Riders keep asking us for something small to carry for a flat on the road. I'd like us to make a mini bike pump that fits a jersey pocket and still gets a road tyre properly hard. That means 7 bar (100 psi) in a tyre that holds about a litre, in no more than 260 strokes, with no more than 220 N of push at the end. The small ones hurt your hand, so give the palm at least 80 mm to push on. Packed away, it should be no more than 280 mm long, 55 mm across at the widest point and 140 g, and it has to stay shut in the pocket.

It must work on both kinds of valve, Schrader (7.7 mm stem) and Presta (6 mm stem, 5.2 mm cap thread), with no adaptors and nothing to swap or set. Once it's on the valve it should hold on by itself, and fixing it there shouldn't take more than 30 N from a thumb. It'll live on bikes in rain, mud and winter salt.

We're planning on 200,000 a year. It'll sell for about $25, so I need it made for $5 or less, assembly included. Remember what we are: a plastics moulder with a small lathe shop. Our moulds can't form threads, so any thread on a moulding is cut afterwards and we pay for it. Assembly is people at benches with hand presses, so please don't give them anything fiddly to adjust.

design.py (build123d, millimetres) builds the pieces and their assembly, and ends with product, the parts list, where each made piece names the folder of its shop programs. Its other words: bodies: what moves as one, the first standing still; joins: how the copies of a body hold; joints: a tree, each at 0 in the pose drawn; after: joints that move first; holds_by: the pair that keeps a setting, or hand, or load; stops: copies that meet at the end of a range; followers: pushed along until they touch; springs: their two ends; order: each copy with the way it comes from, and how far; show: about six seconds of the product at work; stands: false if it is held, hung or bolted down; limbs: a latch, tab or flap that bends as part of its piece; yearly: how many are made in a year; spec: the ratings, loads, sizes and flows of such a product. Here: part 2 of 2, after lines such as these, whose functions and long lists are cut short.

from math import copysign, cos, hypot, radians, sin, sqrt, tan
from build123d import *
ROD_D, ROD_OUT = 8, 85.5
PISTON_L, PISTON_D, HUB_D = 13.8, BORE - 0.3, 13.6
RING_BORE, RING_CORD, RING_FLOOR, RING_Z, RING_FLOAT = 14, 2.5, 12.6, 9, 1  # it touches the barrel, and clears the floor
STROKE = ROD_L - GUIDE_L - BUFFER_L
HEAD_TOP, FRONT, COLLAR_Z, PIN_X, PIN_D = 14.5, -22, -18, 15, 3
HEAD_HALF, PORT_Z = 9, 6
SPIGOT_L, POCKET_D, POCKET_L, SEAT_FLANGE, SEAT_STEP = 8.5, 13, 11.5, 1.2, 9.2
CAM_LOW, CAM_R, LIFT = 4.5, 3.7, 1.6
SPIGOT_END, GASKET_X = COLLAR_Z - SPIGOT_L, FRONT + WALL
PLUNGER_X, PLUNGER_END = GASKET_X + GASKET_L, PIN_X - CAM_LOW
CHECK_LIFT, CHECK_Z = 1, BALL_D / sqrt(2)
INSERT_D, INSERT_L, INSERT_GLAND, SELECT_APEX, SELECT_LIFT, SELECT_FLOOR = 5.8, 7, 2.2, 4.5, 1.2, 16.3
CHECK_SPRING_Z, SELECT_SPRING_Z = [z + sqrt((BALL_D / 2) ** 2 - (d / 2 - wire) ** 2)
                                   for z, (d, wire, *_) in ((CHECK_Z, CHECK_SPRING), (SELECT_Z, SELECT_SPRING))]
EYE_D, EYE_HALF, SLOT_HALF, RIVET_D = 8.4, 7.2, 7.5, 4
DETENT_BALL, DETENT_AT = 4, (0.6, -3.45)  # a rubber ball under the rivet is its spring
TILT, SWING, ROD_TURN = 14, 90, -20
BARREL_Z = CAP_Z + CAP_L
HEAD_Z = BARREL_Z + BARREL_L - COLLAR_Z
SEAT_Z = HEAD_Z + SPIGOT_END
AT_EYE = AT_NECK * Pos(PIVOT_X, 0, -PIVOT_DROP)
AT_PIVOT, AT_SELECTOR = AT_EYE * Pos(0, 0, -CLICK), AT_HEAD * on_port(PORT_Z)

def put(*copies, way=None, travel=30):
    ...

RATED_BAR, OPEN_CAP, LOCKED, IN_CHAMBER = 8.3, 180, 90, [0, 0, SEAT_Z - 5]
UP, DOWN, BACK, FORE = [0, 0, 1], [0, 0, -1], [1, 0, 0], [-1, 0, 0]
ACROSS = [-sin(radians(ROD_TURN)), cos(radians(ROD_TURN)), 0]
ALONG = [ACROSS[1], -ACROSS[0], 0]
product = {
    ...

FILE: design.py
    "stops": [
        {"joint": "stroke.slide", "at": ROD_OUT, "between": ["Neck-1", "End cap-1"]},
        {"joint": "stroke.slide", "at": ROD_OUT - STROKE, "between": ["Buffer-1", "End cap-1"]},
        {"joint": "fold", "at": -TILT, "between": ["Handle-1", "Neck-1"]},
        {"joint": "fold", "at": SWING - TILT, "between": ["Handle-1", "Barrel-1"]},
        {"joint": "lock", "at": 0, "between": ["Lever-1", "Head-1"]},
        {"joint": "lock", "at": LOCKED, "between": ["Lever-1", "Head-1"]},
        {"joint": "check", "at": 0, "between": ["Check ball-1", "Valve seat-1"]},
        {"joint": "check", "at": CHECK_LIFT, "between": ["Check ball-1", "Head-1"]},
        {"joint": "select", "at": 0, "between": ["Selector ball-1", "Selector seat-1"]},
        {"joint": "select", "at": SELECT_LIFT, "between": ["Selector ball-1", "Plunger-1"]},
    ],
    "followers": [
        {"joint": "squeeze", "between": ["Plunger-1", "Lever-1"], "toward": -1},
        {"joint": "select", "between": ["Selector ball-1", "Schrader pin-1"], "toward": -1},
        {"joint": "click", "between": ["Handle-1", "Neck-1"], "toward": 1},
    ],
    "springs": [
        {"copy": "Check spring-1", "from": ["check ball", [0, 0, SEAT_Z + CHECK_SPRING_Z]], "to": ["frame", [0, 0, SEAT_Z + POCKET_L]]},
        {"copy": "Selector spring-1", "from": ["selector", [PLUNGER_X + SELECT_SPRING_Z, 0, HEAD_Z + PORT_Z]],
         "to": ["plunger", [PLUNGER_X + SELECT_FLOOR, 0, HEAD_Z + PORT_Z]]},
        *[{"copy": copy, "from": ["frame", [GASKET_X, 0, HEAD_Z + z]], "to": ["plunger", [PLUNGER_X, 0, HEAD_Z + z]]}
          for copy, z in (("Gasket-1", PORT_Z), ("Presta gasket-1", -PORT_Z))],
        {"copy": "Detent ball-1", "from": ["rod", list((AT_EYE * Pos(DETENT_AT[0], 0, DETENT_AT[1] - DETENT_BALL / 2)).position)],
         "to": ["rivet", list((AT_PIVOT * Pos(DETENT_AT[0], 0, -RIVET_D / 2)).position)]},
    ],
    "order": [
        put("Head-1"),
        put("Gasket-1", "Presta gasket-1", way=BACK, travel=50),
        {"group": "selector", "steps": [put("Selector seat-1"), put("Selector ring-1", "Schrader pin-1", way=BACK)]},
        {"group": "plunger", "steps": [put("Plunger-1"), put("Plug-1", way=UP), put("Selector spring-1", way=FORE), put("Selector ball-1", way=FORE),
                                       put("@selector", way=FORE), put("Plunger ring-1", way=FORE), put("Plunger ring-2", way=BACK)]},
        put("@plunger", way=BACK, travel=45),
        put("Lever-1", way=BACK),
        put("Lever pin-1", way=[0, 1, 0]),
        put("Check spring-1", way=DOWN),
        {"group": "valve", "steps": [put("Valve seat-1"), put("Check ball-1", "Seat ring-1", way=UP)]},
        put("@valve", way=DOWN),
        put("Head ring-1", way=DOWN),
        put("Barrel-1", way=DOWN),
        {"group": "rod", "steps": [put("Rod-1"), put("Piston-1", way=UP), put("Cross pin-1", way=ALONG), put("Piston ring-1", way=UP),
                                   put("Buffer-1", way=DOWN, travel=150), put("End cap-1", way=DOWN, travel=120),
                                   put("Neck-1", way=DOWN), put("Cross pin-2", way=ALONG)]},
        put("@rod", way=DOWN, travel=70),
        put("Detent ball-1", way=[-v for v in ALONG]),
        {"group": "handle", "steps": [put("Handle-1"), put("Grip-1", way=DOWN)]},  # the grip is moulded in place
        {"put": ["@handle"], "path": [[4 * ALONG[0], 4 * ALONG[1], -1], [0, 0, -30]]},
        put("Handle rivet-1", way=ACROSS),
        put("Dust cap-1", way=FORE),
    ],
    "spec": {
        "size": [None, None, 325], "grams": 120,
        "work": [{"drive": "lock", "by": "finger", "out": "squeeze", "travel": LIFT, "newtons": 400}],
        "loads": [{"in": "Barrel-1", "bar": RATED_BAR}, {"in": "Head-1", "bar": RATED_BAR},
                  {"on": "Handle-1", "newtons": 250, "way": UP, "at": [0, 0, 1]}],  # the palm, in line with the rod
        "flows": [
            {"of": "air", "in": [HUB_D / 2, 0, BARREL_Z + 20], "out": IN_CHAMBER, "open": {"intake": RING_FLOAT}, "shut": {"intake": 0}},
            {"of": "air", "bar": RATED_BAR, "in": IN_CHAMBER, "out": [FRONT + 1, 0, HEAD_Z + PORT_Z], "bore": 2,
             "open": {"check": CHECK_LIFT, "depress": SELECT_LIFT, "select": SELECT_LIFT, "uncap": OPEN_CAP},
             "shut": {"check": CHECK_LIFT, "uncap": OPEN_CAP}},
            {"of": "air", "bar": RATED_BAR, "in": IN_CHAMBER, "out": [FRONT + 1, 0, HEAD_Z - PORT_Z], "bore": 2,
             "open": {"check": CHECK_LIFT, "uncap": OPEN_CAP},
             "shut": {"check": CHECK_LIFT, "depress": SELECT_LIFT, "select": SELECT_LIFT, "uncap": OPEN_CAP}},
            {"of": "air", "bar": RATED_BAR, "in": IN_CHAMBER, "out": [FRONT + 1, 0, HEAD_Z - PORT_Z],
             "open": {"check": CHECK_LIFT, "uncap": OPEN_CAP}, "shut": {"check": 0, "uncap": OPEN_CAP}},
        ],
    },

    "show": [
        {"move": {"uncap": OPEN_CAP, "depress": SELECT_LIFT, "lock": LOCKED, "fold": -TILT}, "seconds": 1},
        {"move": {"stroke.slide": ROD_OUT - STROKE, "intake": RING_FLOAT}, "seconds": 0.5},
        {"move": {"stroke.slide": ROD_OUT, "intake": 0, "check": CHECK_LIFT}, "seconds": 0.8},
        {"move": {"stroke.slide": ROD_OUT - STROKE, "intake": RING_FLOAT, "check": 0}, "seconds": 0.8},
        {"move": {"stroke.slide": ROD_OUT, "intake": 0, "check": CHECK_LIFT}, "seconds": 0.8},
        {"move": {"lock": 0, "depress": 0, "uncap": 0, "check": 0}, "seconds": 1},
        {"move": {"fold": SWING - TILT}, "seconds": 1.1},
    ],
}
